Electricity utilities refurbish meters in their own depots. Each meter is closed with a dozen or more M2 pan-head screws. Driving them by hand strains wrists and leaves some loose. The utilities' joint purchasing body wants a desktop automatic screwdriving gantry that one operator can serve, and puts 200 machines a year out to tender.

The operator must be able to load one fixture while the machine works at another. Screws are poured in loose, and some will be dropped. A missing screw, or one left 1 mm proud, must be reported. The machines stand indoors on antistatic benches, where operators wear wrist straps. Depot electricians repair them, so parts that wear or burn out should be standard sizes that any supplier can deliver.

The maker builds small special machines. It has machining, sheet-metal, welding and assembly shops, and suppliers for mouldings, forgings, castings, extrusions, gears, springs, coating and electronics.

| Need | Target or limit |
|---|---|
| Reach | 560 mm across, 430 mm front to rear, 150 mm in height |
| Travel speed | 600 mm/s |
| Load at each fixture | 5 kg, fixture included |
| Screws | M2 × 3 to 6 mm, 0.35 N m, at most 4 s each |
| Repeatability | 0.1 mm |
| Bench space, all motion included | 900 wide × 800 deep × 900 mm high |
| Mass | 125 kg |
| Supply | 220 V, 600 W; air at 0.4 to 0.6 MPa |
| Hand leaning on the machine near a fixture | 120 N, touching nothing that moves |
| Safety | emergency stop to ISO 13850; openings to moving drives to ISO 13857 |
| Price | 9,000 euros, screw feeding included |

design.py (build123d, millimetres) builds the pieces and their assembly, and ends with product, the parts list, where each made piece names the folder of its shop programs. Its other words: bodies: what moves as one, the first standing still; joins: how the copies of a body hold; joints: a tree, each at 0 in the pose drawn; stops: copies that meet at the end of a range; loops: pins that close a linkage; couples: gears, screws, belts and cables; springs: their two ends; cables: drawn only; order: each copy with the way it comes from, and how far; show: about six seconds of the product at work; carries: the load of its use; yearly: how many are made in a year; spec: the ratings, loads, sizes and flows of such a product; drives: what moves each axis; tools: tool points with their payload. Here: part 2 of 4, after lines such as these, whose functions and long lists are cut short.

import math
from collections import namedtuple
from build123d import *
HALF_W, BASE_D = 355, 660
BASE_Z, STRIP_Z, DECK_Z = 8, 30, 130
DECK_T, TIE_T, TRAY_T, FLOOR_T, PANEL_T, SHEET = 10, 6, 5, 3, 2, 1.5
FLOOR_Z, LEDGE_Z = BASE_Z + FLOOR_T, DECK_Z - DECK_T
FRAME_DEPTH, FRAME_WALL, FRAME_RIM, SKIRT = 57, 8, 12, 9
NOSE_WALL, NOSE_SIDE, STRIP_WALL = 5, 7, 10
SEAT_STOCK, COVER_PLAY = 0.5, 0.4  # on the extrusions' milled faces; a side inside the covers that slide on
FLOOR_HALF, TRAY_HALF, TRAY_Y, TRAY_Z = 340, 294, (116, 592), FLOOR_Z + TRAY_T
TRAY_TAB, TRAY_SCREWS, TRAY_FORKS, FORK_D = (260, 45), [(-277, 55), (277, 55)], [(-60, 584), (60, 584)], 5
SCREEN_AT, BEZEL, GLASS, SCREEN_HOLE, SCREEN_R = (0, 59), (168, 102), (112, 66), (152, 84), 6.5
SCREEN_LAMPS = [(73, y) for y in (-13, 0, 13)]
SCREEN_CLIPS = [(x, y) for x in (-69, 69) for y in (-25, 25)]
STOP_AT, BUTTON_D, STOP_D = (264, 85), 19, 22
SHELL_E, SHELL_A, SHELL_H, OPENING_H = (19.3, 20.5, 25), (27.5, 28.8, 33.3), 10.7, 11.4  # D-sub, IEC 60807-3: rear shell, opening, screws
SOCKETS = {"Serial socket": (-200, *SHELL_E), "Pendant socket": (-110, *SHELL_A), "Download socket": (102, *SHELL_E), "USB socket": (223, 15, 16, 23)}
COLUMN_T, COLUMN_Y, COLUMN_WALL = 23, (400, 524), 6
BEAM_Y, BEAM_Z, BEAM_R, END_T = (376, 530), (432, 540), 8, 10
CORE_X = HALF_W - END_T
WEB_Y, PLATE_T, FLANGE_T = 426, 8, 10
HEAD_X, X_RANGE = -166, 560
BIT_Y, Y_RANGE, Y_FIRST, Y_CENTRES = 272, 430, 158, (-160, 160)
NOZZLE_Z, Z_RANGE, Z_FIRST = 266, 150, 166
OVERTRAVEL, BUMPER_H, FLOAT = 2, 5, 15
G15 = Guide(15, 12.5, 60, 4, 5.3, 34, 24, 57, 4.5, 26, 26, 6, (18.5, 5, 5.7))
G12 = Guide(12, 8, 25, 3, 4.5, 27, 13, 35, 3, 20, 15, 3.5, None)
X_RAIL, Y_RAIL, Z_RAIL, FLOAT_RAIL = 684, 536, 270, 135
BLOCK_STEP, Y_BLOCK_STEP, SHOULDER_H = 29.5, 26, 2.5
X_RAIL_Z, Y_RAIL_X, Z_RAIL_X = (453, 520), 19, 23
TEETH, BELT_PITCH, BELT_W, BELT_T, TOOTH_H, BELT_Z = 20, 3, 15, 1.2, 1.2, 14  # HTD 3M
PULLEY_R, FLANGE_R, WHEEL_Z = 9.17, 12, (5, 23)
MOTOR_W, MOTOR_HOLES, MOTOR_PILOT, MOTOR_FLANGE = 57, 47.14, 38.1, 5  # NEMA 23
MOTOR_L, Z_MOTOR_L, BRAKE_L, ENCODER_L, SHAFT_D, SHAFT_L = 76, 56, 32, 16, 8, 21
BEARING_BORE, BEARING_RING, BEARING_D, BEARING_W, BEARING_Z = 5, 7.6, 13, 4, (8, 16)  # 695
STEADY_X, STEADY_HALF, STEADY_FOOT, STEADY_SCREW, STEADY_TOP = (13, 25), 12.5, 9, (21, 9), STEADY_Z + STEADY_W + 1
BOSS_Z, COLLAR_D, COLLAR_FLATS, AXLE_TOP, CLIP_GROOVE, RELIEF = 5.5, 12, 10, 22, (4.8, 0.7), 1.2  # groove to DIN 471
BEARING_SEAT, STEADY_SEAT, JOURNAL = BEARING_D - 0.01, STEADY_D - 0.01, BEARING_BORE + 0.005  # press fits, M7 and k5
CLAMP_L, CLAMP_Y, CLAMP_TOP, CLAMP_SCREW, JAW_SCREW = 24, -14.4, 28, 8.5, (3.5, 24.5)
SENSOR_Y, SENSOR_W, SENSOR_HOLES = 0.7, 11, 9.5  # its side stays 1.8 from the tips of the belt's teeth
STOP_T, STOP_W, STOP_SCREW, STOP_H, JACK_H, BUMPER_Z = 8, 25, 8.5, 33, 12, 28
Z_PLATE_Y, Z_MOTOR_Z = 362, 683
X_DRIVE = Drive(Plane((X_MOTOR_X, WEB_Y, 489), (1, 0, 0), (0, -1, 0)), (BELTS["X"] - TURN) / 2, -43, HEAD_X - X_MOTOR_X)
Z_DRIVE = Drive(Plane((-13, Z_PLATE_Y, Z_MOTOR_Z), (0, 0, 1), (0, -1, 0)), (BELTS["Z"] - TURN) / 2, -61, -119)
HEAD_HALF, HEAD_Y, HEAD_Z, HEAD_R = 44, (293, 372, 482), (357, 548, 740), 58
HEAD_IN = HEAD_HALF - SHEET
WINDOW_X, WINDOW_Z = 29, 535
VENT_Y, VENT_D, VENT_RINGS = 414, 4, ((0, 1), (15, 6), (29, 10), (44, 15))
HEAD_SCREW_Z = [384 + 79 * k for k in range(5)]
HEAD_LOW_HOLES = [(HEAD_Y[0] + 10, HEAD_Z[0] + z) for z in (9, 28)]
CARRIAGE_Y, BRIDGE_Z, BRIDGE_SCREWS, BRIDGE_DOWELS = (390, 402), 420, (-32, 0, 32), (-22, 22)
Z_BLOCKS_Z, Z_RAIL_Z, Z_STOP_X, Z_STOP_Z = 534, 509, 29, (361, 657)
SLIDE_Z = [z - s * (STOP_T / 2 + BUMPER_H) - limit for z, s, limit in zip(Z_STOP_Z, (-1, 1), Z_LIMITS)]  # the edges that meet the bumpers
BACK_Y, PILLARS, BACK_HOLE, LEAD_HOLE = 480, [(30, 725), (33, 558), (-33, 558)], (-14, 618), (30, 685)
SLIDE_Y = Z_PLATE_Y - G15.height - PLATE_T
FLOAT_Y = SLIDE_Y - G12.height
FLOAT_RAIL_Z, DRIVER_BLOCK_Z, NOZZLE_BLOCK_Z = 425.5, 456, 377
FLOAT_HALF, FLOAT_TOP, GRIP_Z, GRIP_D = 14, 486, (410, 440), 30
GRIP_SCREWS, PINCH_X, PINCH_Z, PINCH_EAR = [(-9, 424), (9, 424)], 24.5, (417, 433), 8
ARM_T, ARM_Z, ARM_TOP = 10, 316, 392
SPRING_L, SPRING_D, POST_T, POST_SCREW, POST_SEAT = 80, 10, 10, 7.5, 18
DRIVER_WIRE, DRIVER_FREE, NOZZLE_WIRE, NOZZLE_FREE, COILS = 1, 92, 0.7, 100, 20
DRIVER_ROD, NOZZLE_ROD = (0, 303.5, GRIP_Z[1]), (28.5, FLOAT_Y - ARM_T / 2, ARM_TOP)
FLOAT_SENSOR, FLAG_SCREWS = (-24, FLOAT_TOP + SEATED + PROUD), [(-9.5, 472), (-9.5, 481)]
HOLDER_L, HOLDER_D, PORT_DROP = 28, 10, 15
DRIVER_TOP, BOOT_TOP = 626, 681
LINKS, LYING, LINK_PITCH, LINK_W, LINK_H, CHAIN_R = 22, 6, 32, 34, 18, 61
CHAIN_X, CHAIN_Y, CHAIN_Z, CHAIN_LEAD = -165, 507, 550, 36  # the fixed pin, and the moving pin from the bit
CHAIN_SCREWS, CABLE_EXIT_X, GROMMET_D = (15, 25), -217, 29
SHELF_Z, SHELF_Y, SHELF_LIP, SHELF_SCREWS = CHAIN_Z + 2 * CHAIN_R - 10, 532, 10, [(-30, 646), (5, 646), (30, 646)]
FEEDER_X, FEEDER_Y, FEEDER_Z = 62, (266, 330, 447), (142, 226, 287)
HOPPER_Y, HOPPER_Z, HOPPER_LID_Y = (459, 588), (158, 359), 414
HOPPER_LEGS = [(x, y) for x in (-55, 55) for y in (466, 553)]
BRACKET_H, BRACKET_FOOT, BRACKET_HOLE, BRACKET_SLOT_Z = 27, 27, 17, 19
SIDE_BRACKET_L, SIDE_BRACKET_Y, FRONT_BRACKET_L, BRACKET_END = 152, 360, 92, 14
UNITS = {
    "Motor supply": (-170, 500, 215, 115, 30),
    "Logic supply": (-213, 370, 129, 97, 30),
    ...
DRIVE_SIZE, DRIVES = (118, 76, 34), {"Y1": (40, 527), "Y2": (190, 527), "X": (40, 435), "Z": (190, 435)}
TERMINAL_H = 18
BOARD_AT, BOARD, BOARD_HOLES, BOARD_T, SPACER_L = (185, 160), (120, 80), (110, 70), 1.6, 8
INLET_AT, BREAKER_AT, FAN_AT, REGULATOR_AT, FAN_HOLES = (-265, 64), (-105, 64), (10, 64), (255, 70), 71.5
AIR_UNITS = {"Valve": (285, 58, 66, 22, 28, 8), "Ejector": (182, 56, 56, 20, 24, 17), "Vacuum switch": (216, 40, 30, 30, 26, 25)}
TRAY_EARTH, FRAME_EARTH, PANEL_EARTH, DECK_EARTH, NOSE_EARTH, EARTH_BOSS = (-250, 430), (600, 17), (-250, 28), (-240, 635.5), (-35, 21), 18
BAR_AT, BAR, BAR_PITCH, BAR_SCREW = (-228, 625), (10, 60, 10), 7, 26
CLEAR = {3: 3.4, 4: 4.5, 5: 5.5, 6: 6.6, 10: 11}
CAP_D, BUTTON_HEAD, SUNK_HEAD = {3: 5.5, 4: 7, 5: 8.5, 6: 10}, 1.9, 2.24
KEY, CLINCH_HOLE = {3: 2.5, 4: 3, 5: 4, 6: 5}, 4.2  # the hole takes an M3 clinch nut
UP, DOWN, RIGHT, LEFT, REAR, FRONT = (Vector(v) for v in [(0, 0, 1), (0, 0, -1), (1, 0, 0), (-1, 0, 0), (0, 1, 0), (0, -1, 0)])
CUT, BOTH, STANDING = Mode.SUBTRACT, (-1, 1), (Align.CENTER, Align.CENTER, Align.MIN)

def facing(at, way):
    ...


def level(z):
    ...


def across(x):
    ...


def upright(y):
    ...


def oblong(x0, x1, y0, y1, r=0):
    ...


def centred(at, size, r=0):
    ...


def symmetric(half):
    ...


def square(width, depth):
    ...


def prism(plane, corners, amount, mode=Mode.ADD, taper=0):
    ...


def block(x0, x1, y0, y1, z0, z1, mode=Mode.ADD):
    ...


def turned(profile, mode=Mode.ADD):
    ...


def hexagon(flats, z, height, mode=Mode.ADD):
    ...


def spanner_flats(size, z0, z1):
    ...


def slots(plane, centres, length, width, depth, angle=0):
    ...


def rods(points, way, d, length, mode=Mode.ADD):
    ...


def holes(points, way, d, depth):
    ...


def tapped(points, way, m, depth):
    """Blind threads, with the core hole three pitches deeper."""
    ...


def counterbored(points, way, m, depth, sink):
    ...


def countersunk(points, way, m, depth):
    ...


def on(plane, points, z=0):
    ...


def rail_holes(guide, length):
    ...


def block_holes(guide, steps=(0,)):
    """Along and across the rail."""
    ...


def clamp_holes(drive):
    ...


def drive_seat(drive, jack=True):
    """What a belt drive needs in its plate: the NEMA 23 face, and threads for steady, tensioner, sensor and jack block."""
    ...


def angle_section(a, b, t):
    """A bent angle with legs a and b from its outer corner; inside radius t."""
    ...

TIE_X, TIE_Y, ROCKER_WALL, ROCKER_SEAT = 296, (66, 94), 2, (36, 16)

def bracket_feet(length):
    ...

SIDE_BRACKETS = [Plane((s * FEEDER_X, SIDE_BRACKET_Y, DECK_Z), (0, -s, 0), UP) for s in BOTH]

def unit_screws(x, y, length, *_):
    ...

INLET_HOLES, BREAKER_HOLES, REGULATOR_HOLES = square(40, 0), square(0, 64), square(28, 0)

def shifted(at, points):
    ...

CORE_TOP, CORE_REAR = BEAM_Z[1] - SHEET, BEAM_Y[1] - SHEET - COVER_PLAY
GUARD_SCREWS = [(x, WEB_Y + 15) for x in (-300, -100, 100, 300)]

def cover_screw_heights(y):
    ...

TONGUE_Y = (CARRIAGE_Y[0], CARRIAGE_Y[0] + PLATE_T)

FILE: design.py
def make_beam_guard():
    """Shuts the beam below, but for a slot of 11 for the carriage's tongue"""
    low, front, rear, half = BEAM_Z[0] - SHEET, BEAM_Y[0] + SHEET + 0.5, GUARD_SCREWS[0][1] + 6, CORE_X - 0.5
    with BuildPart() as p:
        prism(Plane((-half, front, low), REAR, RIGHT), angle_section(rear - front, 12, SHEET), 2 * half)
        prism(level(low), centred((0, sum(TONGUE_Y) / 2), (X_RANGE + 88, PLATE_T + 3), 1), SHEET, CUT)
        for s in BOTH:
            block(s * (HALF_W - COLUMN_T - SHEET - 0.5), s * half, COLUMN_Y[0] - 2.5, rear, low, BEAM_Z[0], CUT)
        holes(on(level(low), GUARD_SCREWS), UP, CLEAR[3], SHEET)
    return p.part


def beam_face_screws(y):
    return [(s * (HALF_W - END_T / 2), y, z) for s in BOTH for z in cover_screw_heights(y)]


# ---------------------------------------------------------------- head

BLOCK_PAIR = block_holes(G15, (-BLOCK_STEP, BLOCK_STEP))
CARRIAGE_SCREWS = [(x, rail + z) for rail in X_RAIL_Z for x, z in BLOCK_PAIR]
SLIDE_SCREWS = [(Z_RAIL_X + x, Z_BLOCKS_Z + z) for z, x in BLOCK_PAIR]
Z_PLATE_BACK, Z_PLATE_HALF, BRIDGE_HALF, SLIDE_SINK = Z_PLATE_Y + PLATE_T, HEAD_IN - COVER_PLAY, 39, 4.2
Z_GUARD_T, Z_GUARD_Z, Z_GUARD_SCREWS = 1, (409, 650), [(-34.5, 445), (-34.5, 595)]


def make_x_carriage():
    """Its tongue hangs out through the beam guard; the groove takes the belt clamp, and at its right end the steady."""
    half, low, belt = BLOCK_STEP + G15.length / 2, BEAM_Z[0] + 3, X_DRIVE.plane.origin.Z
    face, t = upright(CARRIAGE_Y[0]), CARRIAGE_Y[1] - CARRIAGE_Y[0]
    with BuildPart() as p:
        prism(face, symmetric([(BRIDGE_HALF, BRIDGE_Z - 8, 2), (BRIDGE_HALF, low, 6.5), (half, low, 2), (half, CORE_TOP - 1.2, 2)]), -t)
        block(-half, half, WEB_Y - CLAMP_TOP, CARRIAGE_Y[1], belt + CLAMP_Y - 4.2, belt + STEADY_HALF + 1, CUT)
        prism(upright(CARRIAGE_Y[1]), oblong(15, half + 10, belt - STEADY_HALF - 1, belt + STEADY_HALF + 1, 6.5), CARRIAGE_Y[1] - WEB_Y + STEADY_TOP + 1.5, CUT)
        holes(on(face, CARRIAGE_SCREWS), REAR, CLEAR[4], t)
        holes(on(face, [(s * CLAMP_SCREW, belt + CLAMP_Y) for s in BOTH]), REAR, CLEAR[3], t)
        block(-half, half, TONGUE_Y[1], CARRIAGE_Y[1], 0, low, CUT)
        holes(on(face, [(x, BRIDGE_Z) for x in BRIDGE_SCREWS]), REAR, CLEAR[5], t)
        holes(on(face, [(x, BRIDGE_Z) for x in BRIDGE_DOWELS]), REAR, 4, t)
    return p.part


def make_head_bridge():
    t = CARRIAGE_Y[0] - Z_PLATE_BACK
    with BuildPart() as p:
        prism(upright(0), centred((0, 0), (2 * BRIDGE_HALF, 16), 2), -t)
        holes([(x, 0, 0) for x in BRIDGE_SCREWS], REAR, CLEAR[5], t)
        holes([(x, 0, 0) for x in BRIDGE_DOWELS], REAR, 4, t)
    return p.part


def make_z_plate():
    face = upright(Z_PLATE_Y)
    with BuildPart() as p:
        prism(face, symmetric([(Z_PLATE_HALF, HEAD_Z[0], 2), (Z_PLATE_HALF, HEAD_Z[2] - 28), (Z_PLATE_HALF - 1.5, HEAD_Z[2] - 5, 2)]), -PLATE_T)  # tapered to lead the hood on
        holes(on(face, Z_GUARD_SCREWS), REAR, 3, PLATE_T)
        drive_seat(Z_DRIVE)
        rail = [(Z_RAIL_X, Z_RAIL_Z + z) for z in rail_holes(G15, Z_RAIL)]
        stops = [(Z_STOP_X + s * STOP_SCREW, z) for s in BOTH for z in Z_STOP_Z]
        holes(on(face, rail + stops + PILLARS + [(x, BRIDGE_Z) for x in BRIDGE_DOWELS]), REAR, 4, PLATE_T)
        holes(on(face, [(x, BRIDGE_Z) for x in BRIDGE_SCREWS]), REAR, 5, PLATE_T)
        holes(on(face, [LEAD_HOLE]), REAR, CLEAR[6], PLATE_T)
        for s in BOTH:
            tapped([(s * Z_PLATE_HALF, Z_PLATE_Y + PLATE_T / 2, z) for z in HEAD_SCREW_Z], LEFT * s, 3, 6)
    return p.part


def make_z_guard():
    """Covers the belt's free run; the run that the clamp travels on stays open behind the hood's window."""
    t, x = Z_GUARD_T, Z_DRIVE.plane.origin.X
    foot, wall, edge, roof = x - 27, x - 14, x - 6.7, Z_PLATE_Y - 22.2
    with BuildPart() as p:
        prism(level(Z_GUARD_Z[0]), [(foot, Z_PLATE_Y), (foot, Z_PLATE_Y - t), (wall - t, Z_PLATE_Y - t, t), (wall - t, roof - t, 2 * t),
                                    (edge, roof - t), (edge, roof), (wall, roof, t), (wall, Z_PLATE_Y, 2 * t)], Z_GUARD_Z[1] - Z_GUARD_Z[0])
        holes(on(upright(Z_PLATE_Y), Z_GUARD_SCREWS), FRONT, CLEAR[3], t)
    return p.part


def post_screws(rod):
    return [(rod[0] + s * POST_SCREW, rod[2] + SPRING_L + POST_T / 2) for s in BOTH]


FLOAT_SENSOR_SCREWS = shifted(FLOAT_SENSOR, square(0, 2 * SENSOR_HOLES))


def make_z_slide():
    face, (waist, top) = upright(SLIDE_Y), SLIDE_Z
    clamp = Z_DRIVE.plane.from_local_coords((Z_DRIVE.clamp, CLAMP_Y, CLAMP_TOP))
    with BuildPart() as p:
        prism(face, [(-FLOAT_HALF, HEAD_Z[0], 2), (FLOAT_HALF, HEAD_Z[0], 2), (FLOAT_HALF, waist, 6.5), (HEAD_IN - 1.2, waist, 2),
                     (HEAD_IN - 1.2, top, 2), (-32, top, 2), (-32, waist, 2), (-FLOAT_HALF, waist, 6.5)], -PLATE_T)
        prism(upright(clamp.Y), oblong(clamp.X - 22, clamp.X + 4.2, clamp.Z - 17, top + 10, 3.5), -PLATE_T, CUT)  # the belt clamp's seat
        counterbored(on(face, SLIDE_SCREWS), REAR, 4, PLATE_T, SLIDE_SINK)
        holes(on(Z_DRIVE.plane, clamp_holes(Z_DRIVE), CLAMP_TOP), FRONT, CLEAR[3], PLATE_T)
        rail = [(0, FLOAT_RAIL_Z + z) for z in rail_holes(G12, FLOAT_RAIL)]
        holes(on(face, rail + post_screws(DRIVER_ROD) + post_screws(NOZZLE_ROD) + FLOAT_SENSOR_SCREWS), REAR, 3, PLATE_T)
    return p.part


def float_screws(z):
    return [(x, z + along) for along, x in block_holes(G12)]


FLOAT_SEAT = FLOAT_Y - 5  # under the heads of the blocks' screws
FLOAT_FACE = FLOAT_Y - PLATE_T


def make_float_plate():
    face = upright(FLOAT_FACE)
    with BuildPart() as p:
        prism(face, oblong(-FLOAT_HALF - 1, FLOAT_HALF + 1, GRIP_Z[0], FLOAT_TOP, 1), -PLATE_T)
        counterbored(on(face, float_screws(DRIVER_BLOCK_Z)), REAR, 3, PLATE_T, FLOAT_SEAT - FLOAT_FACE)
        holes(on(face, GRIP_SCREWS), REAR, CLEAR[4], PLATE_T)
        holes(on(face, FLAG_SCREWS), REAR, 3, PLATE_T)
    return p.part


def make_float_flag():
    """Shuts the sensor while a screw stands proud, or the driver meets something; a seated screw leaves it open."""
    corner = Plane((FLOAT_SENSOR[0] - SHEET / 2, FLOAT_FACE - SHEET, FLOAT_TOP), RIGHT, UP)
    with BuildPart() as p:
        prism(corner, angle_section(19, 14, SHEET), -18.5)
        holes(on(upright(FLOAT_FACE), FLAG_SCREWS), FRONT, CLEAR[3], SHEET)
    return p.part


SLIT = 1.5


def make_driver_clamp():
    """A slit ring about the bit's axis, with two pinch screws."""
    back, height, ear = FLOAT_FACE - BIT_Y, GRIP_Z[1] - GRIP_Z[0], PINCH_X + 5.5
    with BuildPart() as p:
        with BuildSketch(level(GRIP_Z[0])) as sketch:
            Circle(GRIP_D / 2 + 4)
            Rectangle(2 * FLOAT_HALF, back, align=(Align.CENTER, Align.MIN))
            Rectangle(ear, 2 * PINCH_EAR, align=(Align.MIN, Align.CENTER))
            fillet([v for v in sketch.vertices() if abs(v.Y) > 1 and math.hypot(v.X, v.Y) < GRIP_D / 2 + 5], 4.2)
            Circle(GRIP_D / 2, mode=CUT)
        extrude(amount=height)
        block(0, ear, -SLIT / 2, SLIT / 2, *GRIP_Z, CUT)
        holes([(PINCH_X, 0, z) for z in PINCH_Z], FRONT, CLEAR[4], PINCH_EAR)
        holes([(PINCH_X, 0, z) for z in PINCH_Z], REAR, 4, PINCH_EAR)
        tapped([(x, back, z) for x, z in GRIP_SCREWS], FRONT, 4, 10)
        tapped([(0, DRIVER_ROD[1] - BIT_Y, GRIP_Z[1])], DOWN, 4, 10)
    return p.part


ARM_HALF, ARM_R, ARM_EAR = FLOAT_HALF + 0.5, 6.5, 12


def make_nozzle_arm():
    """An angle about the bit's axis, with an ear for its spring rod."""
    back = FLOAT_Y - BIT_Y
    front, sole = back - ARM_T, ARM_Z + ARM_T
    with BuildPart() as p:
        prism(across(-ARM_HALF), [(0, ARM_Z), (back, ARM_Z, ARM_R), (back, ARM_TOP), (front, ARM_TOP), (front, sole, ARM_R), (0, sole)], 2 * ARM_HALF)
        rods([(0, 0, ARM_Z)], UP, 2 * ARM_HALF, ARM_T)
        block(0, NOZZLE_ROD[0] + 6, front, back, ARM_TOP - ARM_EAR, ARM_TOP)
        holes([(0, 0, ARM_Z)], UP, 8.5, ARM_T)  # the holder is centred on the bit before its nut is tightened
        holes([(NOZZLE_ROD[0], NOZZLE_ROD[1] - BIT_Y, ARM_TOP)], DOWN, 4, ARM_EAR)
        counterbored(on(upright(front), float_screws(NOZZLE_BLOCK_Z)), REAR, 3, ARM_T, FLOAT_SEAT - BIT_Y - front)
    return p.part


def spring_post(rod):
    """About its rod: takes the spring and both of the float's stops."""
    back, front = SLIDE_Y - rod[1], -6.5
    with BuildPart() as p:
        prism(upright(back), oblong(-12.5, 12.5, 0, POST_T, 1), back - front)
        holes([(0, 0, 0)], UP, CLEAR[5], POST_T)
        counterbored([(s * POST_SCREW, front, POST_T / 2) for s in BOTH], REAR, 3, back - front, back - front - POST_SEAT)
    return p.part


def make_driver_post():
    return spring_post(DRIVER_ROD)


def make_nozzle_post():
    return spring_post(NOZZLE_ROD)


ROD_THREAD, ROD_NUT = 8, SPRING_L + POST_T


def make_spring_rod():
    shoulder, tip = SPRING_L - FLOAT, ROD_NUT + 7
    with BuildPart() as p:
        turned([(0, -ROD_THREAD), (1.5, -ROD_THREAD), (2, 0.5 - ROD_THREAD), (2, -RELIEF), (1.5, -RELIEF), (1.5, 0), (3.5, 0), (3.5, shoulder), (2.45, shoulder),
                (2.45, ROD_NUT), (1.5, ROD_NUT), (1.5, ROD_NUT + RELIEF), (2, ROD_NUT + RELIEF), (2, tip - 0.5), (1.5, tip), (0, tip)])
        holes([(-4, 0, 6)], RIGHT, 2.5, 8)  # for a tommy bar
    return p.part


def coil(wire):
    with BuildPart() as p:
        turned(oblong(SPRING_D / 2 - wire, SPRING_D / 2, 0, SPRING_L))
    return p.part


def make_driver_spring():
    return coil(DRIVER_WIRE)


def make_nozzle_spring():
    return coil(NOZZLE_WIRE)


HOLDER_THREAD, NOZZLE_THREAD, NOZZLE_L = 15, 7, ARM_Z - HOLDER_L - NOZZLE_Z
HOLDER_FLATS, NOZZLE_FLATS, NOZZLE_TIP, POCKET_D = (9, 6), 7, 5.4, 4.1
HOLDER_BORE, BUSH_BORE, BUSH_D, BUSH_L = 4.5, 4, 6, 4
NUT_D, NUT_H, NUT_FLATS, NUT_THREAD, NUT_ROOM = 14, 10.5, (12, 5), 7, HOLDER_THREAD - ARM_T + BUSH_L + 0.2


def make_nozzle_holder():
    """The bit passes its upper bore without touching; the vacuum chamber and its port lie below."""
    with BuildPart() as p:
        turned([(0, -HOLDER_L), (HOLDER_D / 2 - 0.5, -HOLDER_L), (HOLDER_D / 2, 0.5 - HOLDER_L), (HOLDER_D / 2, 0), (3.2, 0), (3.2, 2), (4, 2),
                (4, HOLDER_THREAD - 0.8), (3.2, HOLDER_THREAD), (0, HOLDER_THREAD)])
        holes([(0, 0, -HOLDER_L)], UP, HOLDER_BORE, HOLDER_L + HOLDER_THREAD)
        holes([(0, 0, -HOLDER_L)], UP, 5, 20)
        holes([(0, 0, -HOLDER_L)], UP, 6, NOZZLE_THREAD + 2)
        holes([(0, 0, -PORT_DROP)], LEFT, 3, HOLDER_D)
        spanner_flats(HOLDER_FLATS[0], -HOLDER_L, HOLDER_FLATS[1] - HOLDER_L)
    return p.part


def make_bit_bush():
    """Seals the bit: the vacuum draws it onto the holder's end, where it floats 0.4 each way with the bit's run-out."""
    return make_ring(BUSH_BORE, BUSH_D, BUSH_L)


def make_lock_nut():
    """Clamps the holder to the arm, and cages the bush."""
    with BuildPart() as p:
        turned([(0, 0), (NUT_D / 2, 0), (NUT_D / 2, NUT_H), (0, NUT_H)])
        holes([(0, 0, 0)], UP, 8, NUT_THREAD)
        holes([(0, 0, 0)], UP, 6.8, NUT_ROOM)
        holes([(0, 0, 0)], UP, HOLDER_BORE + 0.3, NUT_H)
        spanner_flats(NUT_FLATS[0], NUT_H - NUT_FLATS[1], NUT_H)
    return p.part


def make_nozzle():
    """Its pocket takes an ISO 7045 M2 pan head, 4 across."""
    with BuildPart() as p:
        turned([(0, -NOZZLE_L), (NOZZLE_TIP / 2, -NOZZLE_L), (3, 4 - NOZZLE_L), (3, -4), (4, -4), (4, 0), (2.35, 0), (2.35, 1.6), (3, 1.6),
                (3, NOZZLE_THREAD - 0.6), (2.4, NOZZLE_THREAD), (0, NOZZLE_THREAD)])
        holes([(0, 0, -NOZZLE_L)], UP, 3, NOZZLE_L + NOZZLE_THREAD)
        holes([(0, 0, -NOZZLE_L)], UP, POCKET_D, 2)
        spanner_flats(NOZZLE_FLATS, -4, 0)
    return p.part


def make_hood():
    """Front and top of the head in one rolled strip."""
    (front, _, rear), (low, _, top) = HEAD_Y, HEAD_Z
    with BuildPart() as p:
        prism(across(-HEAD_IN), [(front, low), (front, top, HEAD_R), (rear, top), (rear, top - SHEET),
                                 (front + SHEET, top - SHEET, HEAD_R - SHEET), (front + SHEET, low)], 2 * HEAD_IN)
        prism(upright(front), oblong(-WINDOW_X, WINDOW_X, low - 10, WINDOW_Z, 4), -SHEET, CUT)
    return p.part


VENTS = [(VENT_Y + r * math.sin(math.tau * k / n), Z_MOTOR_Z + r * math.cos(math.tau * k / n)) for r, n in VENT_RINGS for k in range(n)]


def make_head_side():
    (front, knee, rear), (low, step, top) = HEAD_Y, HEAD_Z
    face = across(0)
    with BuildPart() as p:
        prism(face, [(front, low), (knee, low, 1), (knee, step, 6), (rear, step, 1), (rear, top), (front, top, HEAD_R)], SHEET)
        holes(on(face, VENTS), RIGHT, VENT_D, SHEET)
        holes(on(face, [*[(Z_PLATE_Y + PLATE_T / 2, z) for z in HEAD_SCREW_Z], *HEAD_LOW_HOLES]), RIGHT, CLEAR[3], SHEET)
    return p.part


def make_head_back():
    face = upright(0)
    with BuildPart() as p:
        prism(face, oblong(0.3 - HEAD_IN, HEAD_IN - 0.3, HEAD_Z[1], HEAD_Z[2] - SHEET - 0.3, 1), -SHEET)
        holes(on(face, PILLARS), REAR, CLEAR[4], SHEET)
        holes(on(face, SHELF_SCREWS), REAR, CLINCH_HOLE, SHEET)
        holes(on(face, [BACK_HOLE]), REAR, GROMMET_D, SHEET)
    return p.part


SHELF_HOLE = (BACK_HOLE[0] + 2, CHAIN_Y, SHELF_Z)
SHELF_FOOT = [(CHAIN_LEAD - x, CHAIN_Y) for x in CHAIN_SCREWS]


def make_chain_bracket():
    wall, lip = BACK_Y + SHEET, BACK_Y + 9
    with BuildPart() as p:
        prism(Plane((HEAD_IN, wall, SHELF_Z), REAR, LEFT), angle_section(SHELF_Y - wall, 23, PANEL_T), 2 * HEAD_IN - 4 * PANEL_T)
        prism(Plane((-HEAD_IN, lip, SHELF_Z), RIGHT, REAR), angle_section(5 * PANEL_T, SHELF_LIP, PANEL_T), SHELF_Y - lip)
        holes([SHELF_HOLE], DOWN, GROMMET_D, PANEL_T)
        holes(on(upright(wall), SHELF_SCREWS), REAR, CLEAR[3], PANEL_T)
        holes(on(level(SHELF_Z), SHELF_FOOT), DOWN, CLINCH_HOLE, PANEL_T)
    return p.part


def bracket_slots(length):
    return [(s * (length / 2 - 2 * BRACKET_END), BRACKET_SLOT_Z) for s in BOTH]


def feeder_bracket(length, slotted):
    with BuildPart() as p:
        prism(across(-length / 2), angle_section(BRACKET_FOOT, BRACKET_H, PANEL_T), length)
        fillet(p.edges().filter_by(Axis.Y).group_by(Axis.Z)[-1], 10 if slotted else 2)
        slots(level(0), bracket_feet(length), 10, CLEAR[4], PANEL_T, 90)
        if slotted:
            slots(upright(PANEL_T), bracket_slots(length), 22, CLEAR[4], PANEL_T)
    return p.part


def make_side_bracket():
    return feeder_bracket(SIDE_BRACKET_L, True)


def make_front_bracket():
    return feeder_bracket(FRONT_BRACKET_L, False)


def make_interface_board():
    with BuildPart() as p:
        prism(level(0), centred((0, 0), BOARD), BOARD_T)
        holes(on(level(0), square(*BOARD_HOLES)), UP, 3.2, BOARD_T)
    return p.part


# ---------------------------------------------------------------- bought: fasteners


def make_screw(kind, m, length):
    r, tip = m / 2, 0.12 * m
    with BuildPart() as p:
        if kind == "Cap":
            top, head = m, [(r, 0), (CAP_D[m] / 2, 0), (CAP_D[m] / 2, 0.9 * m), (CAP_D[m] / 2 - 0.1 * m, m)]
        elif kind == "Button":
            top, head = 0.55 * m, [(r, 0), (BUTTON_HEAD * r, 0), (BUTTON_HEAD * r, 0.1 * m), (0.75 * m, 0.36 * m), (0.45 * m, 0.55 * m)]
        elif kind == "Countersunk":
            top, head = 0, [(r, (1 - SUNK_HEAD) * r), (SUNK_HEAD * r, 0)]
        else:
            top, head = 0, [(r, 0)]
        turned([(0, -length), (r - tip, -length), (r, tip - length), *head, (0, top)])
        if kind == "Hexagon":
            hexagon(m + 3, 0, 0.7 * m)
        else:
            hexagon(KEY[m] if kind == "Cap" else m / 2 if kind == "Set" else KEY.get(m - 1, 2), top, -0.45 * m, CUT)
    return p.part


def make_nut(m, flats, height):
    with BuildPart() as p:
        hexagon(flats, 0, height)
        holes([(0, 0, 0)], UP, m, height)
    return p.part


def make_nylon_nut():
    with BuildPart() as p:
        hexagon(7, 0, 3.2)
        turned([(0, 3.2), (3.3, 3.2), (2.8, 5), (0, 5)])
        holes([(0, 0, 0)], UP, 4, 5)
    return p.part


def make_clinch_nut():
    with BuildPart() as p:
        turned([(1.5, -0.9), (CLINCH_HOLE / 2, -0.9), (CLINCH_HOLE / 2, 0), (3.15, 0), (3.15, 1.5), (1.5, 1.5)])
    return p.part


def make_earth_stud():
    with BuildPart() as p:
        turned([(0, 0), (2, 0), (2, 9.5), (1.5, 10), (0, 10)])
    return p.part


def make_shoulder_screw():
    top = TRAY_T + 0.5
    with BuildPart() as p:
        turned([(0, -4), (2, -4), (2, 0), (FORK_D / 2, 0), (FORK_D / 2, top), (4.5, top), (4.5, top + 4, 0.5), (0, top + 4)])
        hexagon(KEY[4], top + 4, -2, CUT)
    return p.part


def make_jack_post():
    with BuildPart() as p:
        hexagon(4.75, 0, 4.8)
        rods([(0, 0, 0)], DOWN, 3, 6)
        holes([(0, 0, 4.8)], DOWN, 2.85, 4)  # 4-40 UNC, for the plug's screw
    return p.part


def make_ring(bore, outside, height):
    with BuildPart() as p:
        turned(oblong(bore / 2, outside / 2, 0, height))
    return p.part


def make_dowel(d, length):
    r = d / 2
    with BuildPart() as p:
        turned([(0, 0), (r - 0.5, 0), (r, 0.5), (r, length - 0.5), (r - 0.5, length), (0, length)])
    return p.part


def make_spacer(m, flats, length, stud):
    with BuildPart() as p:
        hexagon(flats, 0, length)
        rods([(0, 0, 0)], DOWN, m, stud)
        holes([(0, 0, length)], DOWN, m, 2 * m)
    return p.part


def make_foot():
    with BuildPart() as p:
        turned([(0, -BASE_Z), (16, -BASE_Z, 2), (18, 0), (5, 0), (5, 16), (0, 16)])
    return p.part


def make_bumper():
    with BuildPart() as p:
        turned([(0, -4), (2, -4), (2, 0), (4, 0), (4, BUMPER_H, 1), (0, BUMPER_H)])
    return p.part


def make_grommet(hole, wall):
    r = hole / 2
    with BuildPart() as p:
        turned([(r - 1.5, 2, 0.8), (r + 2, 2, 0.8), (r + 2, 0), (r, 0), (r, -wall), (r + 0.8, -wall), (r, -wall - 2), (r - 1.5, -wall - 2)])
    return p.part


# ---------------------------------------------------------------- bought: guides and drives


def rail_section(guide, play=0):
    half, top = guide.size / 2 + play, guide.rail_h + play
    return symmetric([(half, 0), (half, top - 5), (half - 1.2, top - 3.8), (half - 1.2, top - 2.8), (half, top - 1.6), (half, top)])


def make_rail(guide, length):
    with BuildPart() as p:
        prism(across(-length / 2), rail_section(guide), length)
        counterbored([(x, 0, guide.rail_h) for x in rail_holes(guide, length)], DOWN, guide.m, guide.rail_h, guide.sink)
    return p.part


def make_guide_block(guide):
    """The steel body between two end caps with their wipers."""
    half, side = guide.length / 2, guide.width / 2
    with BuildPart() as p:
        block(-0.68 * half, 0.68 * half, -side, side, guide.under, guide.height)
        block(-half, half, 0.5 - side, side - 0.5, guide.under, guide.height - 0.5)
        prism(across(-half), rail_section(guide, 0.03), guide.length, CUT)
        holes(on(level(guide.height), block_holes(guide)), DOWN, guide.m, guide.thread)
        if guide.nipple:
            z, d, length = guide.nipple
            rods([(half, 0, z)], RIGHT, d, length / 3)
            rods([(half, 0, z)], RIGHT, 0.75 * d, length)
    return p.part


def motor_section():
    """Square, with its corners cut away for the screws."""
    a, b = MOTOR_W / 2, 19
    return symmetric([(b, -a), (b, -b, 3), (a, -b), (a, b), (b, b, 3), (b, a)])


def motor_plug(z):
    block(-MOTOR_W / 2 - 4, -MOTOR_W / 2, -7, 7, z - 4, z + 4)


def make_stator(length):
    with BuildPart() as p:
        prism(level(0), centred((0, 0), (MOTOR_W, MOTOR_W), 4), -MOTOR_FLANGE)
        prism(level(0), motor_section(), -length)
        rods([(0, 0, 0)], UP, MOTOR_PILOT, 1.6)
        motor_plug(8 - length)
        holes(on(level(0), square(MOTOR_HOLES, MOTOR_HOLES)), DOWN, CLEAR[4], MOTOR_FLANGE)
        holes([(0, 0, 2)], DOWN, SHAFT_D + 0.1, length + 2)
        holes([(0, 0, -10)], DOWN, 35, length - 20)
    return p.part


def make_rotor(length, tail):
    with BuildPart() as p:
        rods([(0, 0, SHAFT_L)], DOWN, SHAFT_D, SHAFT_L + length + tail)
        rods([(0, 0, -10.1)], DOWN, 34.4, length - 20.2)
        block(3.5, 4, -4, 4, 5, 14, CUT)  # the flat for the first set screw
    return p.part


def make_encoder():
    with BuildPart() as p:
        prism(level(0), motor_section(), -ENCODER_L)
        motor_plug(-ENCODER_L / 2)
        holes([(0, 0, 0)], DOWN, 30, ENCODER_L - 3)
    return p.part


def make_brake():
    with BuildPart() as p:
        prism(level(0), motor_section(), -BRAKE_L)
        motor_plug(-BRAKE_L / 2)
        holes([(0, 0, 0)], DOWN, SHAFT_D + 0.1, BRAKE_L)
    return p.part


SET_SCREW_Z = 1.5


def toothed_wheel():
    z0, z1 = WHEEL_Z
    with BuildSketch(level(z0)) as sketch:
        Circle(PULLEY_R)
        with PolarLocations(PULLEY_R - 0.3, TEETH):
            Circle(0.95, mode=CUT)
    extrude(sketch.sketch, z1 - z0)
    rods([(0, 0, z0), (0, 0, z1 - 1)], UP, 2 * FLANGE_R, 1)


def make_pulley():
    with BuildPart() as p:
        toothed_wheel()
        rods([(0, 0, WHEEL_Z[0])], DOWN, 18, 7)
        holes([(0, 0, WHEEL_Z[1])], DOWN, SHAFT_D, 25)
        for way in (RIGHT, REAR):
            holes([(0, 0, SET_SCREW_Z)], way, 4, 9)
    return p.part


def make_idler():
    z0, z1 = WHEEL_Z
    r, low, high = BEARING_SEAT / 2, BEARING_Z[0] + BEARING_W, BEARING_Z[1]
    with BuildPart() as p:
        toothed_wheel()
        turned([(0, z0), (r + 0.3, z0), (r, z0 + 0.3), (r, low), (r - 1, low), (r - 1, high), (r, high), (r, z1 - 0.3), (r + 0.3, z1), (0, z1)], CUT)
    return p.part


def make_belt(span):
    """The corded back of the belt; its teeth lie in the grooves of pulley, idler and jaw."""
    with BuildPart() as p:
        with BuildSketch(level(BELT_Z - BELT_W / 2)):
            with Locations((-span / 2, 0)):
                SlotCenterToCenter(span, 2 * (PULLEY_R + BELT_T))
                SlotCenterToCenter(span, 2 * PULLEY_R, mode=CUT)
        extrude(amount=BELT_W)
    return p.part


def make_slot_sensor():
    with BuildPart() as p:
        prism(level(0), centred((0, 0), (26, SENSOR_W), 2), 3)
        prism(level(3), centred((0, 0), (7, SENSOR_W)), 12)
        block(-4, 4, -2, 2, 6, 15, CUT)
        holes(on(level(0), square(2 * SENSOR_HOLES, 0)), UP, CLEAR[3], 3)
    return p.part


def link_cheeks(at, toward, pins):
    """A link's pair of cheeks about the pivot at x = at: the inner pair has the pins, the outer the eyes."""
    y = LINK_W / 2 - (4.6 if pins else 2.2)
    for s in BOTH:
        rods([(at, s * y, 0)], REAR * s, LINK_H - 0.4, 2.2)
        block(at, at + toward * 12, s * y, s * (y + 2.2), 0.2 - LINK_H / 2, LINK_H / 2 - 0.2)
        if pins:
            rods([(at, s * y, 0)], REAR * s, 6, 4.4)
        else:
            holes([(at, s * y, 0)], REAR * s, 6.3, 2.2)


def link_body(x0, x1, open_top=False):
    block(x0, x1, -LINK_W / 2, LINK_W / 2, -LINK_H / 2 - open_top, LINK_H / 2)
    block(x0, x1, 4.6 - LINK_W / 2, LINK_W / 2 - 4.6, 2 - LINK_H / 2, LINK_H / 2 - 2 * (not open_top), CUT)


def make_chain_link():
    with BuildPart() as p:
        link_body(9.2, LINK_PITCH - 9.2)
        link_cheeks(0, 1, pins=False)
        link_cheeks(LINK_PITCH, -1, pins=True)
        for z in (-LINK_H / 2, LINK_H / 2 - 2):  # the lids, which close the chain
            block(3.5, LINK_PITCH - 3.5, 5 - LINK_W / 2, LINK_W / 2 - 5, z, z + 2)
    return p.part


def make_chain_end(pins):
    with BuildPart() as p:
        link_body(-30, -9.2, open_top=True)
        link_cheeks(0, -1, pins)
        countersunk([(-x, 0, 2 - LINK_H / 2) for x in CHAIN_SCREWS], DOWN, 3, 3)
    return p.part

# ---------------------------------------------------------------- bought: the driver


def make_driver():
    r = GRIP_D / 2
    with BuildPart() as p:
        turned([(0, 377), (10.5, 377), (13, 381), (13.5, GRIP_Z[0]), (r, GRIP_Z[0]), (r, GRIP_Z[1]), (18, GRIP_Z[1]), (18, 461, 1), (15.5, 464),
                (15.5, 538, 10), (18, 546, 10), (18, DRIVER_TOP, 8), (0, DRIVER_TOP)])
        with Locations((0, 0, 502)), PolarLocations(16.2, 10, 18):  # the grip's flutes
            Box(3, 2.4, 62, mode=CUT)
        holes([(0, 0, 377)], UP, 8.1, 20)
        holes([(0, 0, 395)], UP, 20.2, 25)
    return p.part


def make_driver_spindle():
    with BuildPart() as p:
        turned([(1.98, 368), (6, 368, 1), (6, 376), (4, 376), (4, 395.1), (10, 395.1), (10, 419.9), (0, 419.9), (0, 390), (1.98, 390)])
        block(1, 3, -2, 2, 384, 390)  # drives the bit's half-moon end
    return p.part


def make_bit():
    tip = NOZZLE_Z + 3
    with BuildPart() as p:
        turned([(0, tip), (0.3, tip), (1, tip + 2), (1, 311), (1.98, 313), (1.98, 390), (0, 390)])
        block(1, 3, -2, 2, 384, 390, CUT)
        with Locations((0, 0, tip)), GridLocations(2, 2, 2, 2):
            Box(1.5, 1.5, 7, mode=CUT)
    return p.part


def make_driver_plug():
    with BuildPart() as p:
        turned([(0, DRIVER_TOP + 6), (7, DRIVER_TOP + 6), (7, 652), (6, 654), (4.5, BOOT_TOP), (0, BOOT_TOP)])
    return p.part


def make_barb():
    with BuildPart() as p:
        turned([(0, -2.4), (1.5, -2.4), (1.5, 2), (1.8, 2), (1.8, 5), (2.2, 5), (1.6, 8), (0, 8)])
        hexagon(5.5, 0, 2.5)
        holes([(0, 0, 8)], DOWN, 1.6, 11)
    return p.part


# ---------------------------------------------------------------- bought: presenter and hopper


def feeder_section(inset=0):
    (front, step, rear), (low, shelf, top) = FEEDER_Y, FEEDER_Z
    return [(front + inset, low + inset), (rear - inset, low + inset), (rear - inset, top - inset), (step + inset, top - inset, 9 - inset),
            (step + inset, shelf - inset), (front + inset, shelf - inset, 1)]


FEEDER_SCREWS = [q for plane in SIDE_BRACKETS for x, z in bracket_slots(SIDE_BRACKET_L) for q in on(plane, [(x, 0)], z)]
BIN = (-54, 40, FEEDER_Y[1] + 20, FEEDER_Y[2] - 6)

# Where the two units' own screws go through their housings
STATION_SCREWS = [(s * 10, FEEDER_Y[0], FEEDER_Z[1] - 12) for s in BOTH]
PLINTH_SCREWS = [(s * (FEEDER_X - 14), y, FEEDER_Z[0]) for s in BOTH for y in (FEEDER_Y[0] + 18, FEEDER_Y[2] - 14)]
LID_SCREWS = [(s * 45, HOPPER_Y[1] - 1.5, HOPPER_Z[1] - 6) for s in BOTH]


def through_bolts(points, way, wall):
    rods(points, way, 3, wall)
    rods([Vector(q) + way * wall for q in points], way, 6, 2)


def make_presenter():
    inner = FEEDER_X - 1
    with BuildPart() as p:
        prism(across(-inner), feeder_section(), 2 * inner)
        prism(across(6 - inner), feeder_section(2), 2 * inner - 12, CUT)
        block(*BIN, FEEDER_Z[2] - 2, FEEDER_Z[2], CUT)
        block(-11, 11, FEEDER_Y[1], FEEDER_Y[1] + 2, FEEDER_Z[1], FEEDER_Z[1] + 20, CUT)  # the rail's outlet
        holes([(x, FEEDER_Y[0], 171) for x in (4, 18)], REAR, 7, 2)  # trimmers for vibration and delay
        slots(level(FEEDER_Z[1]), [(44, FEEDER_Y[1] - 11)], 20, 8, -2)  # the slot in the shelf
        holes(STATION_SCREWS, REAR, 3, 2)
        holes(PLINTH_SCREWS, UP, 3, 2)
        for q in FEEDER_SCREWS:
            holes([q], (-q.X, 0, 0), 4, 7)
    return p.part


def make_presenter_side():
    with BuildPart() as p:
        prism(across(0), feeder_section(), 1)
        holes([(0, q.Y, q.Z) for q in FEEDER_SCREWS[:2]], RIGHT, CLEAR[4], 1)
    return p.part


def make_presenter_base():
    with BuildPart() as p:
        prism(level(FEEDER_Z[0]), oblong(2 - FEEDER_X, FEEDER_X - 2, FEEDER_Y[0] + 2, FEEDER_Y[2] - 2, 3), -6)
        rods([(x, y, DECK_Z) for x, y, _ in PLINTH_SCREWS], UP, 16, 6)
        through_bolts(PLINTH_SCREWS, UP, 2)
    return p.part


def make_presenter_bin():
    x0, x1, y0, y1 = BIN
    with BuildPart() as p:
        block(*BIN, FEEDER_Z[2] - 42, FEEDER_Z[2] + 1)
        for z in (FEEDER_Z[2] - 3, FEEDER_Z[2]):  # lips on both sides of the housing's top
            block(x0, x1, y0 - 2, y1 + 2, z, z + 1)
        block(x0 + 3, x1 - 3, y0 + 45, y1 - 3, FEEDER_Z[2] - 2, FEEDER_Z[2] + 1, CUT)
        block(x0 + 2, x1 - 2, y0 + 2, y1 - 2, FEEDER_Z[2] - 40, FEEDER_Z[2] - 1, CUT)
    return p.part


def make_presenter_panel():
    with BuildPart() as p:
        prism(upright(FEEDER_Y[1]), oblong(-23, 54, 250, 275, 3), 1)
        rods(on(upright(FEEDER_Y[1] - 1), [*[(x, 255) for x in (-11, 5, 21, 37)], (-11, 267)]), FRONT, 7, 0.6)  # keys
        rods(on(upright(FEEDER_Y[1] - 1), [(x, 268) for x in (35, 44)]), FRONT, 4, 1)  # lamps
    return p.part


def make_presenter_display():
    with BuildPart() as p:
        prism(upright(FEEDER_Y[1] - 1), oblong(1, 30, 260, 273), 0.6)
    return p.part


def make_pickup_station():
    """The rail's end under its holding plate, the four-notch disc, and the light barrier's fork."""
    front, shelf = FEEDER_Y[0], FEEDER_Z[1]
    with BuildPart() as p:
        block(-19, 19, front - 2, front, shelf - 21, shelf + 1)
        block(-19, 19, front, front + 34, shelf, shelf + 1)
        rods([(0, BIT_Y + 12, shelf)], UP, 27, 3)
        with Locations((0, BIT_Y + 12, shelf + 2)), PolarLocations(13, 4):
            Box(4, 2.2, 2, mode=CUT)
        for s in BOTH:
            block(s * 14, s * 19, front, front + 10, shelf, shelf + 6)
            block(s * 1.1, s * 5, front + 32, FEEDER_Y[2] - 20, shelf, shelf + 5)
        prism(across(-9), [(front + 36, shelf + 5), (FEEDER_Y[1] + 6, shelf + 5), (FEEDER_Y[1] + 6, shelf + 17), (FEEDER_Y[1] - 10, shelf + 17), (front + 36, shelf + 8)], 18)
        rods(STATION_SCREWS, FRONT, 6, 4)
        through_bolts(STATION_SCREWS, REAR, 2)
    return p.part


DRUM_Z, SENSOR_TONGUE = 299, (54, 58, HOPPER_Y[0], HOPPER_Y[0] + 1.5, FEEDER_Z[2] + 4, FEEDER_Z[2] + 10)


def make_hopper():
    (front, rear), (low, top) = HOPPER_Y, HOPPER_Z
    with BuildPart() as p:
        prism(level(low), oblong(-FEEDER_X, FEEDER_X, front, rear, 2), top - low)
        block(1.5 - FEEDER_X, FEEDER_X - 1.5, front + 1.5, rear - 1.5, low + 3, top, CUT)
        block(-50, 50, front, front + 2, 298, top, CUT)
        lip = FEEDER_Z[2] + 5
        prism(across(-50), [(front + 1.5, 296), (front + 1.5, 340), (front - 10, 340), (front - 34, lip + 16), (front - 34, lip)], 88)  # the chute
        prism(across(-48.5), [(front + 2, 298), (front + 2, 341), (front - 35, 341), (front - 35, lip + 1.5)], 85, CUT)
        rods(on(level(DECK_Z), HOPPER_LEGS), UP, 7, low - DECK_Z)
        rods(on(level(DECK_Z), HOPPER_LEGS), DOWN, 4, 8)  # they stand in the deck's holes, and it lifts off to be emptied
        holes([(0, rear, DRUM_Z)], FRONT, 10, 1.5)
        holes(LID_SCREWS, REAR, 3, 1.5)
        block(*SENSOR_TONGUE, CUT)
        for s in BOTH:  # the heads of its own screws
            rods([(s * FEEDER_X, y, z) for y, z in ((515, 265), (492, 242), (581, 164), (485, 164))], RIGHT * s, 6, 1.5)
    return p.part


def make_hopper_lid():
    with BuildPart() as p:
        prism(level(HOPPER_Z[1]), oblong(-FEEDER_X, FEEDER_X, HOPPER_LID_Y, HOPPER_Y[1], 2), 3)
        rods([(s * 30, HOPPER_Y[0] + 8, HOPPER_Z[1] + 3) for s in BOTH], UP, 6, 1.5)
        for x, y, z in LID_SCREWS:
            block(x - 5, x + 5, y - 2, y, z - 4, HOPPER_Z[1])
        through_bolts(LID_SCREWS, REAR, 1.5)
    return p.part


def make_hopper_drum():
    front, rear = HOPPER_Y[0] + 3, HOPPER_Y[1] - 1.5
    with BuildPart() as p:
        rods([(0, front, DRUM_Z)], REAR, 114, rear - front)
        holes([(0, front + 2, DRUM_Z)], REAR, 110, rear - front - 4)
        holes([(0, front, DRUM_Z)], REAR, 76, 2)
        rods([(0, rear, DRUM_Z)], REAR, 10, 1.5)
        rods([(0, HOPPER_Y[1], DRUM_Z)], REAR, 36, 20)  # its gear motor
    return p.part


def make_level_sensor():
    """Hangs over the presenter beside its bin, and calls for more screws."""
    top = FEEDER_Z[2]
    with BuildPart() as p:
        block(52, 60, 385, HOPPER_Y[0], top + 2, top + 12)
        block(*SENSOR_TONGUE)
        block(52, 60, HOPPER_Y[0] + 1.5, HOPPER_Y[0] + 2.5, top + 2, top + 12)
        block(46, 62, 392, 432, top + 4, top + 24)
        rods([(55, 386, top + 10)], UP, 9, 17)
        rods([(55, 386, top + 8)], FRONT, 9, 12)
    return p.part


# ---------------------------------------------------------------- bought: controls, electrics and air


def make_screen():
    with BuildPart() as p:
        prism(level(0), centred((0, 0), BEZEL, 3), 6)
        chamfer(p.edges().group_by(Axis.Z)[-1], 1.5)
        prism(level(6), centred((0, 0), (GLASS[0] + 22, GLASS[1] + 16), 2), -1, CUT)
        prism(level(6), centred((0, 0), GLASS), -3, CUT)
        prism(level(0), centred((0, 0), (SCREEN_HOLE[0] - 0.6, SCREEN_HOLE[1] - 0.6), SCREEN_R), -NOSE_WALL)
        prism(level(0), centred((0, 0), (124, 76), 4), -32)
        holes(on(level(-NOSE_WALL), SCREEN_CLIPS), UP, 3, 7.5)
        holes(on(level(6), SCREEN_LAMPS), DOWN, 3.5, 0.6)
    return p.part


def make_screen_glass():
    with BuildPart() as p:
        prism(level(3), centred((0, 0), GLASS), 1)
    return p.part


def make_screen_clip():
    with BuildPart() as p:
        prism(level(0), oblong(-5, 15, -6, 6, 2), -2)
        holes([(0, 0, 0)], DOWN, CLEAR[3], 2)
    return p.part


BUTTON_L, STOP_L = 32, 42


def make_button():
    r = BUTTON_D / 2
    with BuildPart() as p:
        turned([(0, -BUTTON_L), (r - 1.5, -BUTTON_L), (r - 1.5, -16), (r, -16), (r, 0), (11, 0), (11, 1), (9.5, 2.5), (8, 2.5), (8, 1), (6.5, 1), (6.5, 3, 0.8), (0, 3)])
    return p.part


def make_stop_switch():
    r = STOP_D / 2
    with BuildPart() as p:
        turned([(0, -STOP_L), (r - 0.5, -STOP_L), (r - 0.5, -16), (r, -16), (r, 0), (21, 0), (21, 5, 1), (18, 12, 1), (7.05, 12), (7.05, 0), (0, 0)])
    return p.part


def make_stop_knob():
    with BuildPart() as p:
        turned([(0, 4), (7, 4), (7, 16), (16, 16), (16, 27, 4), (0, 29)])
        with Locations((0, 0, 16)), PolarLocations(17.5, 12):  # the grip's flutes
            Cylinder(2.5, 13, align=STANDING, mode=CUT)
    return p.part


def make_socket(name):
    _, width, _, screws = SOCKETS[name]
    half = width / 2 - 1
    with BuildPart() as p:
        prism(level(0), centred((0, 0), (screws + 6, 12.5), 1), 1)
        prism(level(0), centred((0, 0), (width, SHELL_H), 2.6), -12)
        prism(level(1), symmetric([(half - 1.4, -4, 2), (half, 4, 2)]), 5)
        prism(level(2), symmetric([(half - 2.4, -3, 1), (half - 1.3, 3, 1)]), 4, CUT)
        holes(on(level(0), square(screws, 0)), UP, 3.2, 1)
    return p.part


def make_rocker():
    with BuildPart() as p:
        prism(level(0), centred((0, 0), (21, 15), 1), 2)
        prism(level(0), centred((0, 0), (19.2, 12.8), 2.2), -15)
        prism(upright(5), [(-8, 2), (8, 2), (8, 5.5), (0, 3.5), (-8, 3)], 10)
        wall = -ROCKER_WALL
        for s in BOTH:  # snap arms
            prism(upright(3), [(s * 9, wall), (s * 10.1, wall), (s * 9.6, wall - 4), (s * 9, wall - 4)], 6)
            block(s * 7.6, s * 8.7, -7, 7, -11, -0.5, CUT)
    return p.part


def make_earth_socket():
    with BuildPart() as p:
        turned([(0, -10), (3, -10), (3, 0), (5, 0), (5, 5, 1), (2, 5), (2, -8), (0, -8)])
    return p.part


def unit_base(length, width):
    block(-length / 2, length / 2, -width / 2, width / 2, 0, TERMINAL_H)
    prism(level(0), centred((0, 0), (length + 20, min(width, 30)), 2), 2)
    holes(on(level(0), unit_screws(0, 0, length)), UP, CLEAR[4], 2)


def barriers(x, width, count):
    with Locations((x, 0, TERMINAL_H)), GridLocations(0, (width - 2) / count, 1, count + 1):
        Box(12, 1, 5, align=STANDING)


def make_supply(length, width, height):
    with BuildPart() as p:
        unit_base(length, width)
        block(-length / 2, length / 2 - 16, -width / 2, width / 2, 0, height)
        with Locations((-8, 0, height)), GridLocations(9, width / 2.4, int(length / 9) - 3, 2):
            Box(3.5, width / 3, 4, mode=CUT)
        barriers(length / 2 - 7, width, 5)
    return p.part


def make_stepper_drive():
    length, width, height = DRIVE_SIZE
    with BuildPart() as p:
        unit_base(length, width)
        block(-length / 2, length / 2, 16 - width / 2, width / 2, 0, height)
        with Locations((0, 8, height)), GridLocations(0, 7, 1, 7):
            Box(length, 4, 16, mode=CUT)
        with Locations((0, 7 - width / 2, TERMINAL_H)), GridLocations(28, 0, 4, 1):  # plugs: supply, step, encoder, motor
            Box(22, 10, 6, align=STANDING)
    return p.part


def make_controller(length, width, height):
    with BuildPart() as p:
        unit_base(length, width)
        prism(level(0), centred((0, 0), (length, width - 32), 3), height)
        with Locations((0, 0, TERMINAL_H)), GridLocations(length / 2, width - 14, 2, 2):
            Box(length / 2 - 3, 10, 6, align=STANDING)
    return p.part


def make_switchgear(name):
    """A contactor or the safety relay, with a row of terminals at each end."""
    _, _, length, width, height = UNITS[name]
    with BuildPart() as p:
        unit_base(length, width)
        prism(level(0), centred((0, 0), (length - 28, width), 2), height)
        for s in BOTH:
            barriers(s * (length / 2 - 7), width, 5)
    return p.part


def make_terminal_strip(length, width, height):
    with BuildPart() as p:
        unit_base(length, width)
        with Locations((0, 0, height)), GridLocations(14, 0, 7, 1):
            Box(1.5, width, 6, align=STANDING)
    return p.part


def make_air_unit(name):
    """A valve, ejector or vacuum switch, with a push-in port near each end; its override, filter cap or keys stand out through the rear panel."""
    _, _, length, width, height, hole = AIR_UNITS[name]
    with BuildPart() as p:
        unit_base(length, width)
        prism(level(0), centred((0, 0), (length, width), 2), height)
        rods(on(level(height), square(length - 16, 0)), UP, 12, 6)
        rods([(0, 0, 0)], DOWN, hole - 1, PANEL_T + 6)
    return p.part


def make_mains_inlet():
    with BuildPart() as p:
        prism(level(0), centred((0, 0), (50, 36), 6), -3)
        prism(level(0), centred((0, 0), (28, 32), 2), 42)
        prism(level(-3), symmetric([(12, -3), (12, 8), (8, 13)]), 16, CUT)
        for x, y in ((-7, 3), (0, 7), (7, 3)):
            block(x - 1, x + 1, y - 2, y + 2, 0, 13)
        holes(on(level(0), INLET_HOLES), DOWN, CLEAR[3], 3)
    return p.part


def make_breaker():
    with BuildPart() as p:
        block(-18, 18, -40, 40, PANEL_T, 52)
        prism(level(PANEL_T), centred((0, 0), (36, 45), 1), -12)
        block(-15, 15, 0, 7, -20, -10)
        holes(on(level(PANEL_T), BREAKER_HOLES), UP, 3, 8)
    return p.part


def make_fan():
    with BuildPart() as p:
        prism(level(0), centred((0, 0), (80, 80), 4), 25)
        holes([(0, 0, 0)], UP, 76, 25)
        block(-39, 39, -2, 2, 22, 25)
        block(-2, 2, -39, 39, 22, 25)
        rods([(0, 0, 22)], UP, 32, 3)
        rods([(0, 0, 8)], UP, 8, 14)
        holes(on(level(0), square(FAN_HOLES, FAN_HOLES)), UP, CLEAR[4], 25)
    return p.part


def make_fan_wheel():
    with BuildPart() as p:
        rods([(0, 0, 3)], UP, 32, 18.5)
        with Locations((0, 0, 12)), PolarLocations(24, 7):
            Box(24, 20, 1.2, rotation=(40, 0, 0))
        holes([(0, 0, 7.9)], UP, 8.1, 14)
    return p.part


def make_regulator():
    """Knob above, filter bowl below, inlet and gauge at its sides, outlet through the panel."""
    with BuildPart() as p:
        prism(level(0), centred((0, 0), (40, 32), 3), -36)
        rods([(0, 16, -18)], REAR, 27, 34)
        rods([(0, -16, -18)], FRONT, 30, 40)
        rods([(-20, 0, -18)], LEFT, 30, 14)
        rods([(20, 0, -18)], RIGHT, 14, 18)
        holes([(38, 0, -18)], LEFT, 8, 14)
        rods([(0, 0, 0)], UP, 13, 16)
        holes(on(level(0), REGULATOR_HOLES), DOWN, 4, 8)
    return p.part


def bar_terminal(k):
    return (BAR_AT[0], BAR_AT[1] + BAR_PITCH * (k - 2.5), FLOOR_Z + 0.5 + BAR[2])


def make_earth_bar():
    with BuildPart() as p:
        Box(*BAR, align=STANDING)
        holes(on(level(0), square(0, 2 * BAR_SCREW)), UP, CLEAR[4], BAR[2])
        with Locations((-BAR[0] / 2, 0, BAR[2] / 2)), GridLocations(0, BAR_PITCH, 1, 6):  # its terminals' screws
            Cylinder(2.5, 4, rotation=(0, 90, 0))
    return p.part


def make_earth_lug():
    with BuildPart() as p:
        rods([(0, 0, 0)], UP, 9, 1)
        block(0, 14, -2.5, 2.5, 0, 1)
        block(6, 14, -2.5, 2.5, 0, 3)
        holes([(0, 0, 0)], UP, 4.3, 1)
    return p.part


# ---------------------------------------------------------------- where each copy lies, in the order of assembly

PLACES, BODIES, SCREWS = {}, {"frame": []}, {}
JOINS, JOINTS, STOPS, COUPLES, DRIVEN = [], [], [], [], []
HEAD = Pos(HEAD_X, 0, 0)
BIT = Pos(HEAD_X, BIT_Y, 0)
REAR_PANEL = Plane((0, BASE_D + PANEL_T, 0), RIGHT, FRONT)
AIR_PLANES = {name: Plane((x, BASE_D, z), UP, FRONT) for name, (x, z, *_) in AIR_UNITS.items()}
EARTHS = {
    "left frame": Plane((FRAME_DEPTH - HALF_W, *FRAME_EARTH), UP, RIGHT),
    "right frame": Plane((HALF_W - FRAME_DEPTH, *FRAME_EARTH), UP, LEFT),
    "deck": Plane((*DECK_EARTH, LEDGE_Z), RIGHT, DOWN),
    "tray": Plane((*TRAY_EARTH, TRAY_Z), RIGHT, UP),
    "nose": Plane((NOSE_EARTH[0], EARTH_BOSS, NOSE_EARTH[1]), LEFT, REAR),
    "rear panel": Plane((PANEL_EARTH[0], BASE_D, PANEL_EARTH[1]), LEFT, FRONT),
}


def lay(piece, place=Pos(), body="frame"):
    PLACES.setdefault(piece, []).append(place)
    name = f"{piece}-{len(PLACES[piece])}"
    BODIES.setdefault(body, []).append(name)
    return name


def put(names, side, travel=40):
    return {"put": [names] if isinstance(names, str) else names, "from": list(side), "travel": travel}


def group(name, first, steps, side, travel):
    return [{"group": name, "steps": [{"put": [first] if isinstance(first, str) else first}, *steps]}, put("@" + name, side, travel)]


def screws(kind, m, length, points, side, body="frame", shift=Pos()):
    piece = f"{kind} screw M{m}x{length}"
    SCREWS[piece] = (kind, m, length)
    return put([lay(piece, shift * facing(q, side), body) for q in points], side, length + 2)


def clinch_nuts(sheet, points, side, body="frame", shift=Pos()):
    nuts = [lay("Clinch nut", shift * facing(q, side), body) for q in points]
    JOINS.extend([nut, sheet, "press"] for nut in nuts)
    return put(nuts, side, 5)


def earth_lug(plane, length=None):
    """A lug on a toothed washer, under a screw of its own unless it lies on a stud."""
    steps = [put(lay("Toothed washer", plane.location), plane.z_dir, 10), put(lay("Earth lug", plane.location * Pos(0, 0, 0.5)), plane.z_dir, 10)]
    return [*steps, screws("Button", 4, length, on(plane, [(0, 0)], 1.5), plane.z_dir)] if length else steps


def joint(name, kind, parent, body, at, axis, **more):
    JOINTS.append({"name": name, "type": kind, "on": parent, "moves": body, "at": list(at), "axis": list(axis), **more})


def stops(name, limits, pairs):
    STOPS.extend({"joint": name, "at": at, "between": list(pair)} for at, pair in zip(limits, pairs))


def guideway(prefix, guide, length, plane, body, screw_length):
    top = guide.rail_h - guide.sink
    return [put(lay(prefix + " rail", plane.location, body), plane.z_dir),
            screws("Cap", guide.m, screw_length, on(plane, [(x, 0) for x in rail_holes(guide, length)], top), plane.z_dir, body)]


def block_pair(prefix, rail, middle, step, body):
    """Two blocks on one rail, with their grease nipples outward."""
    return [lay(prefix + " block", rail.location * Pos(middle + s * step, 0, 0) * Rot(0, 0, 90 - 90 * s), body) for s in BOTH]
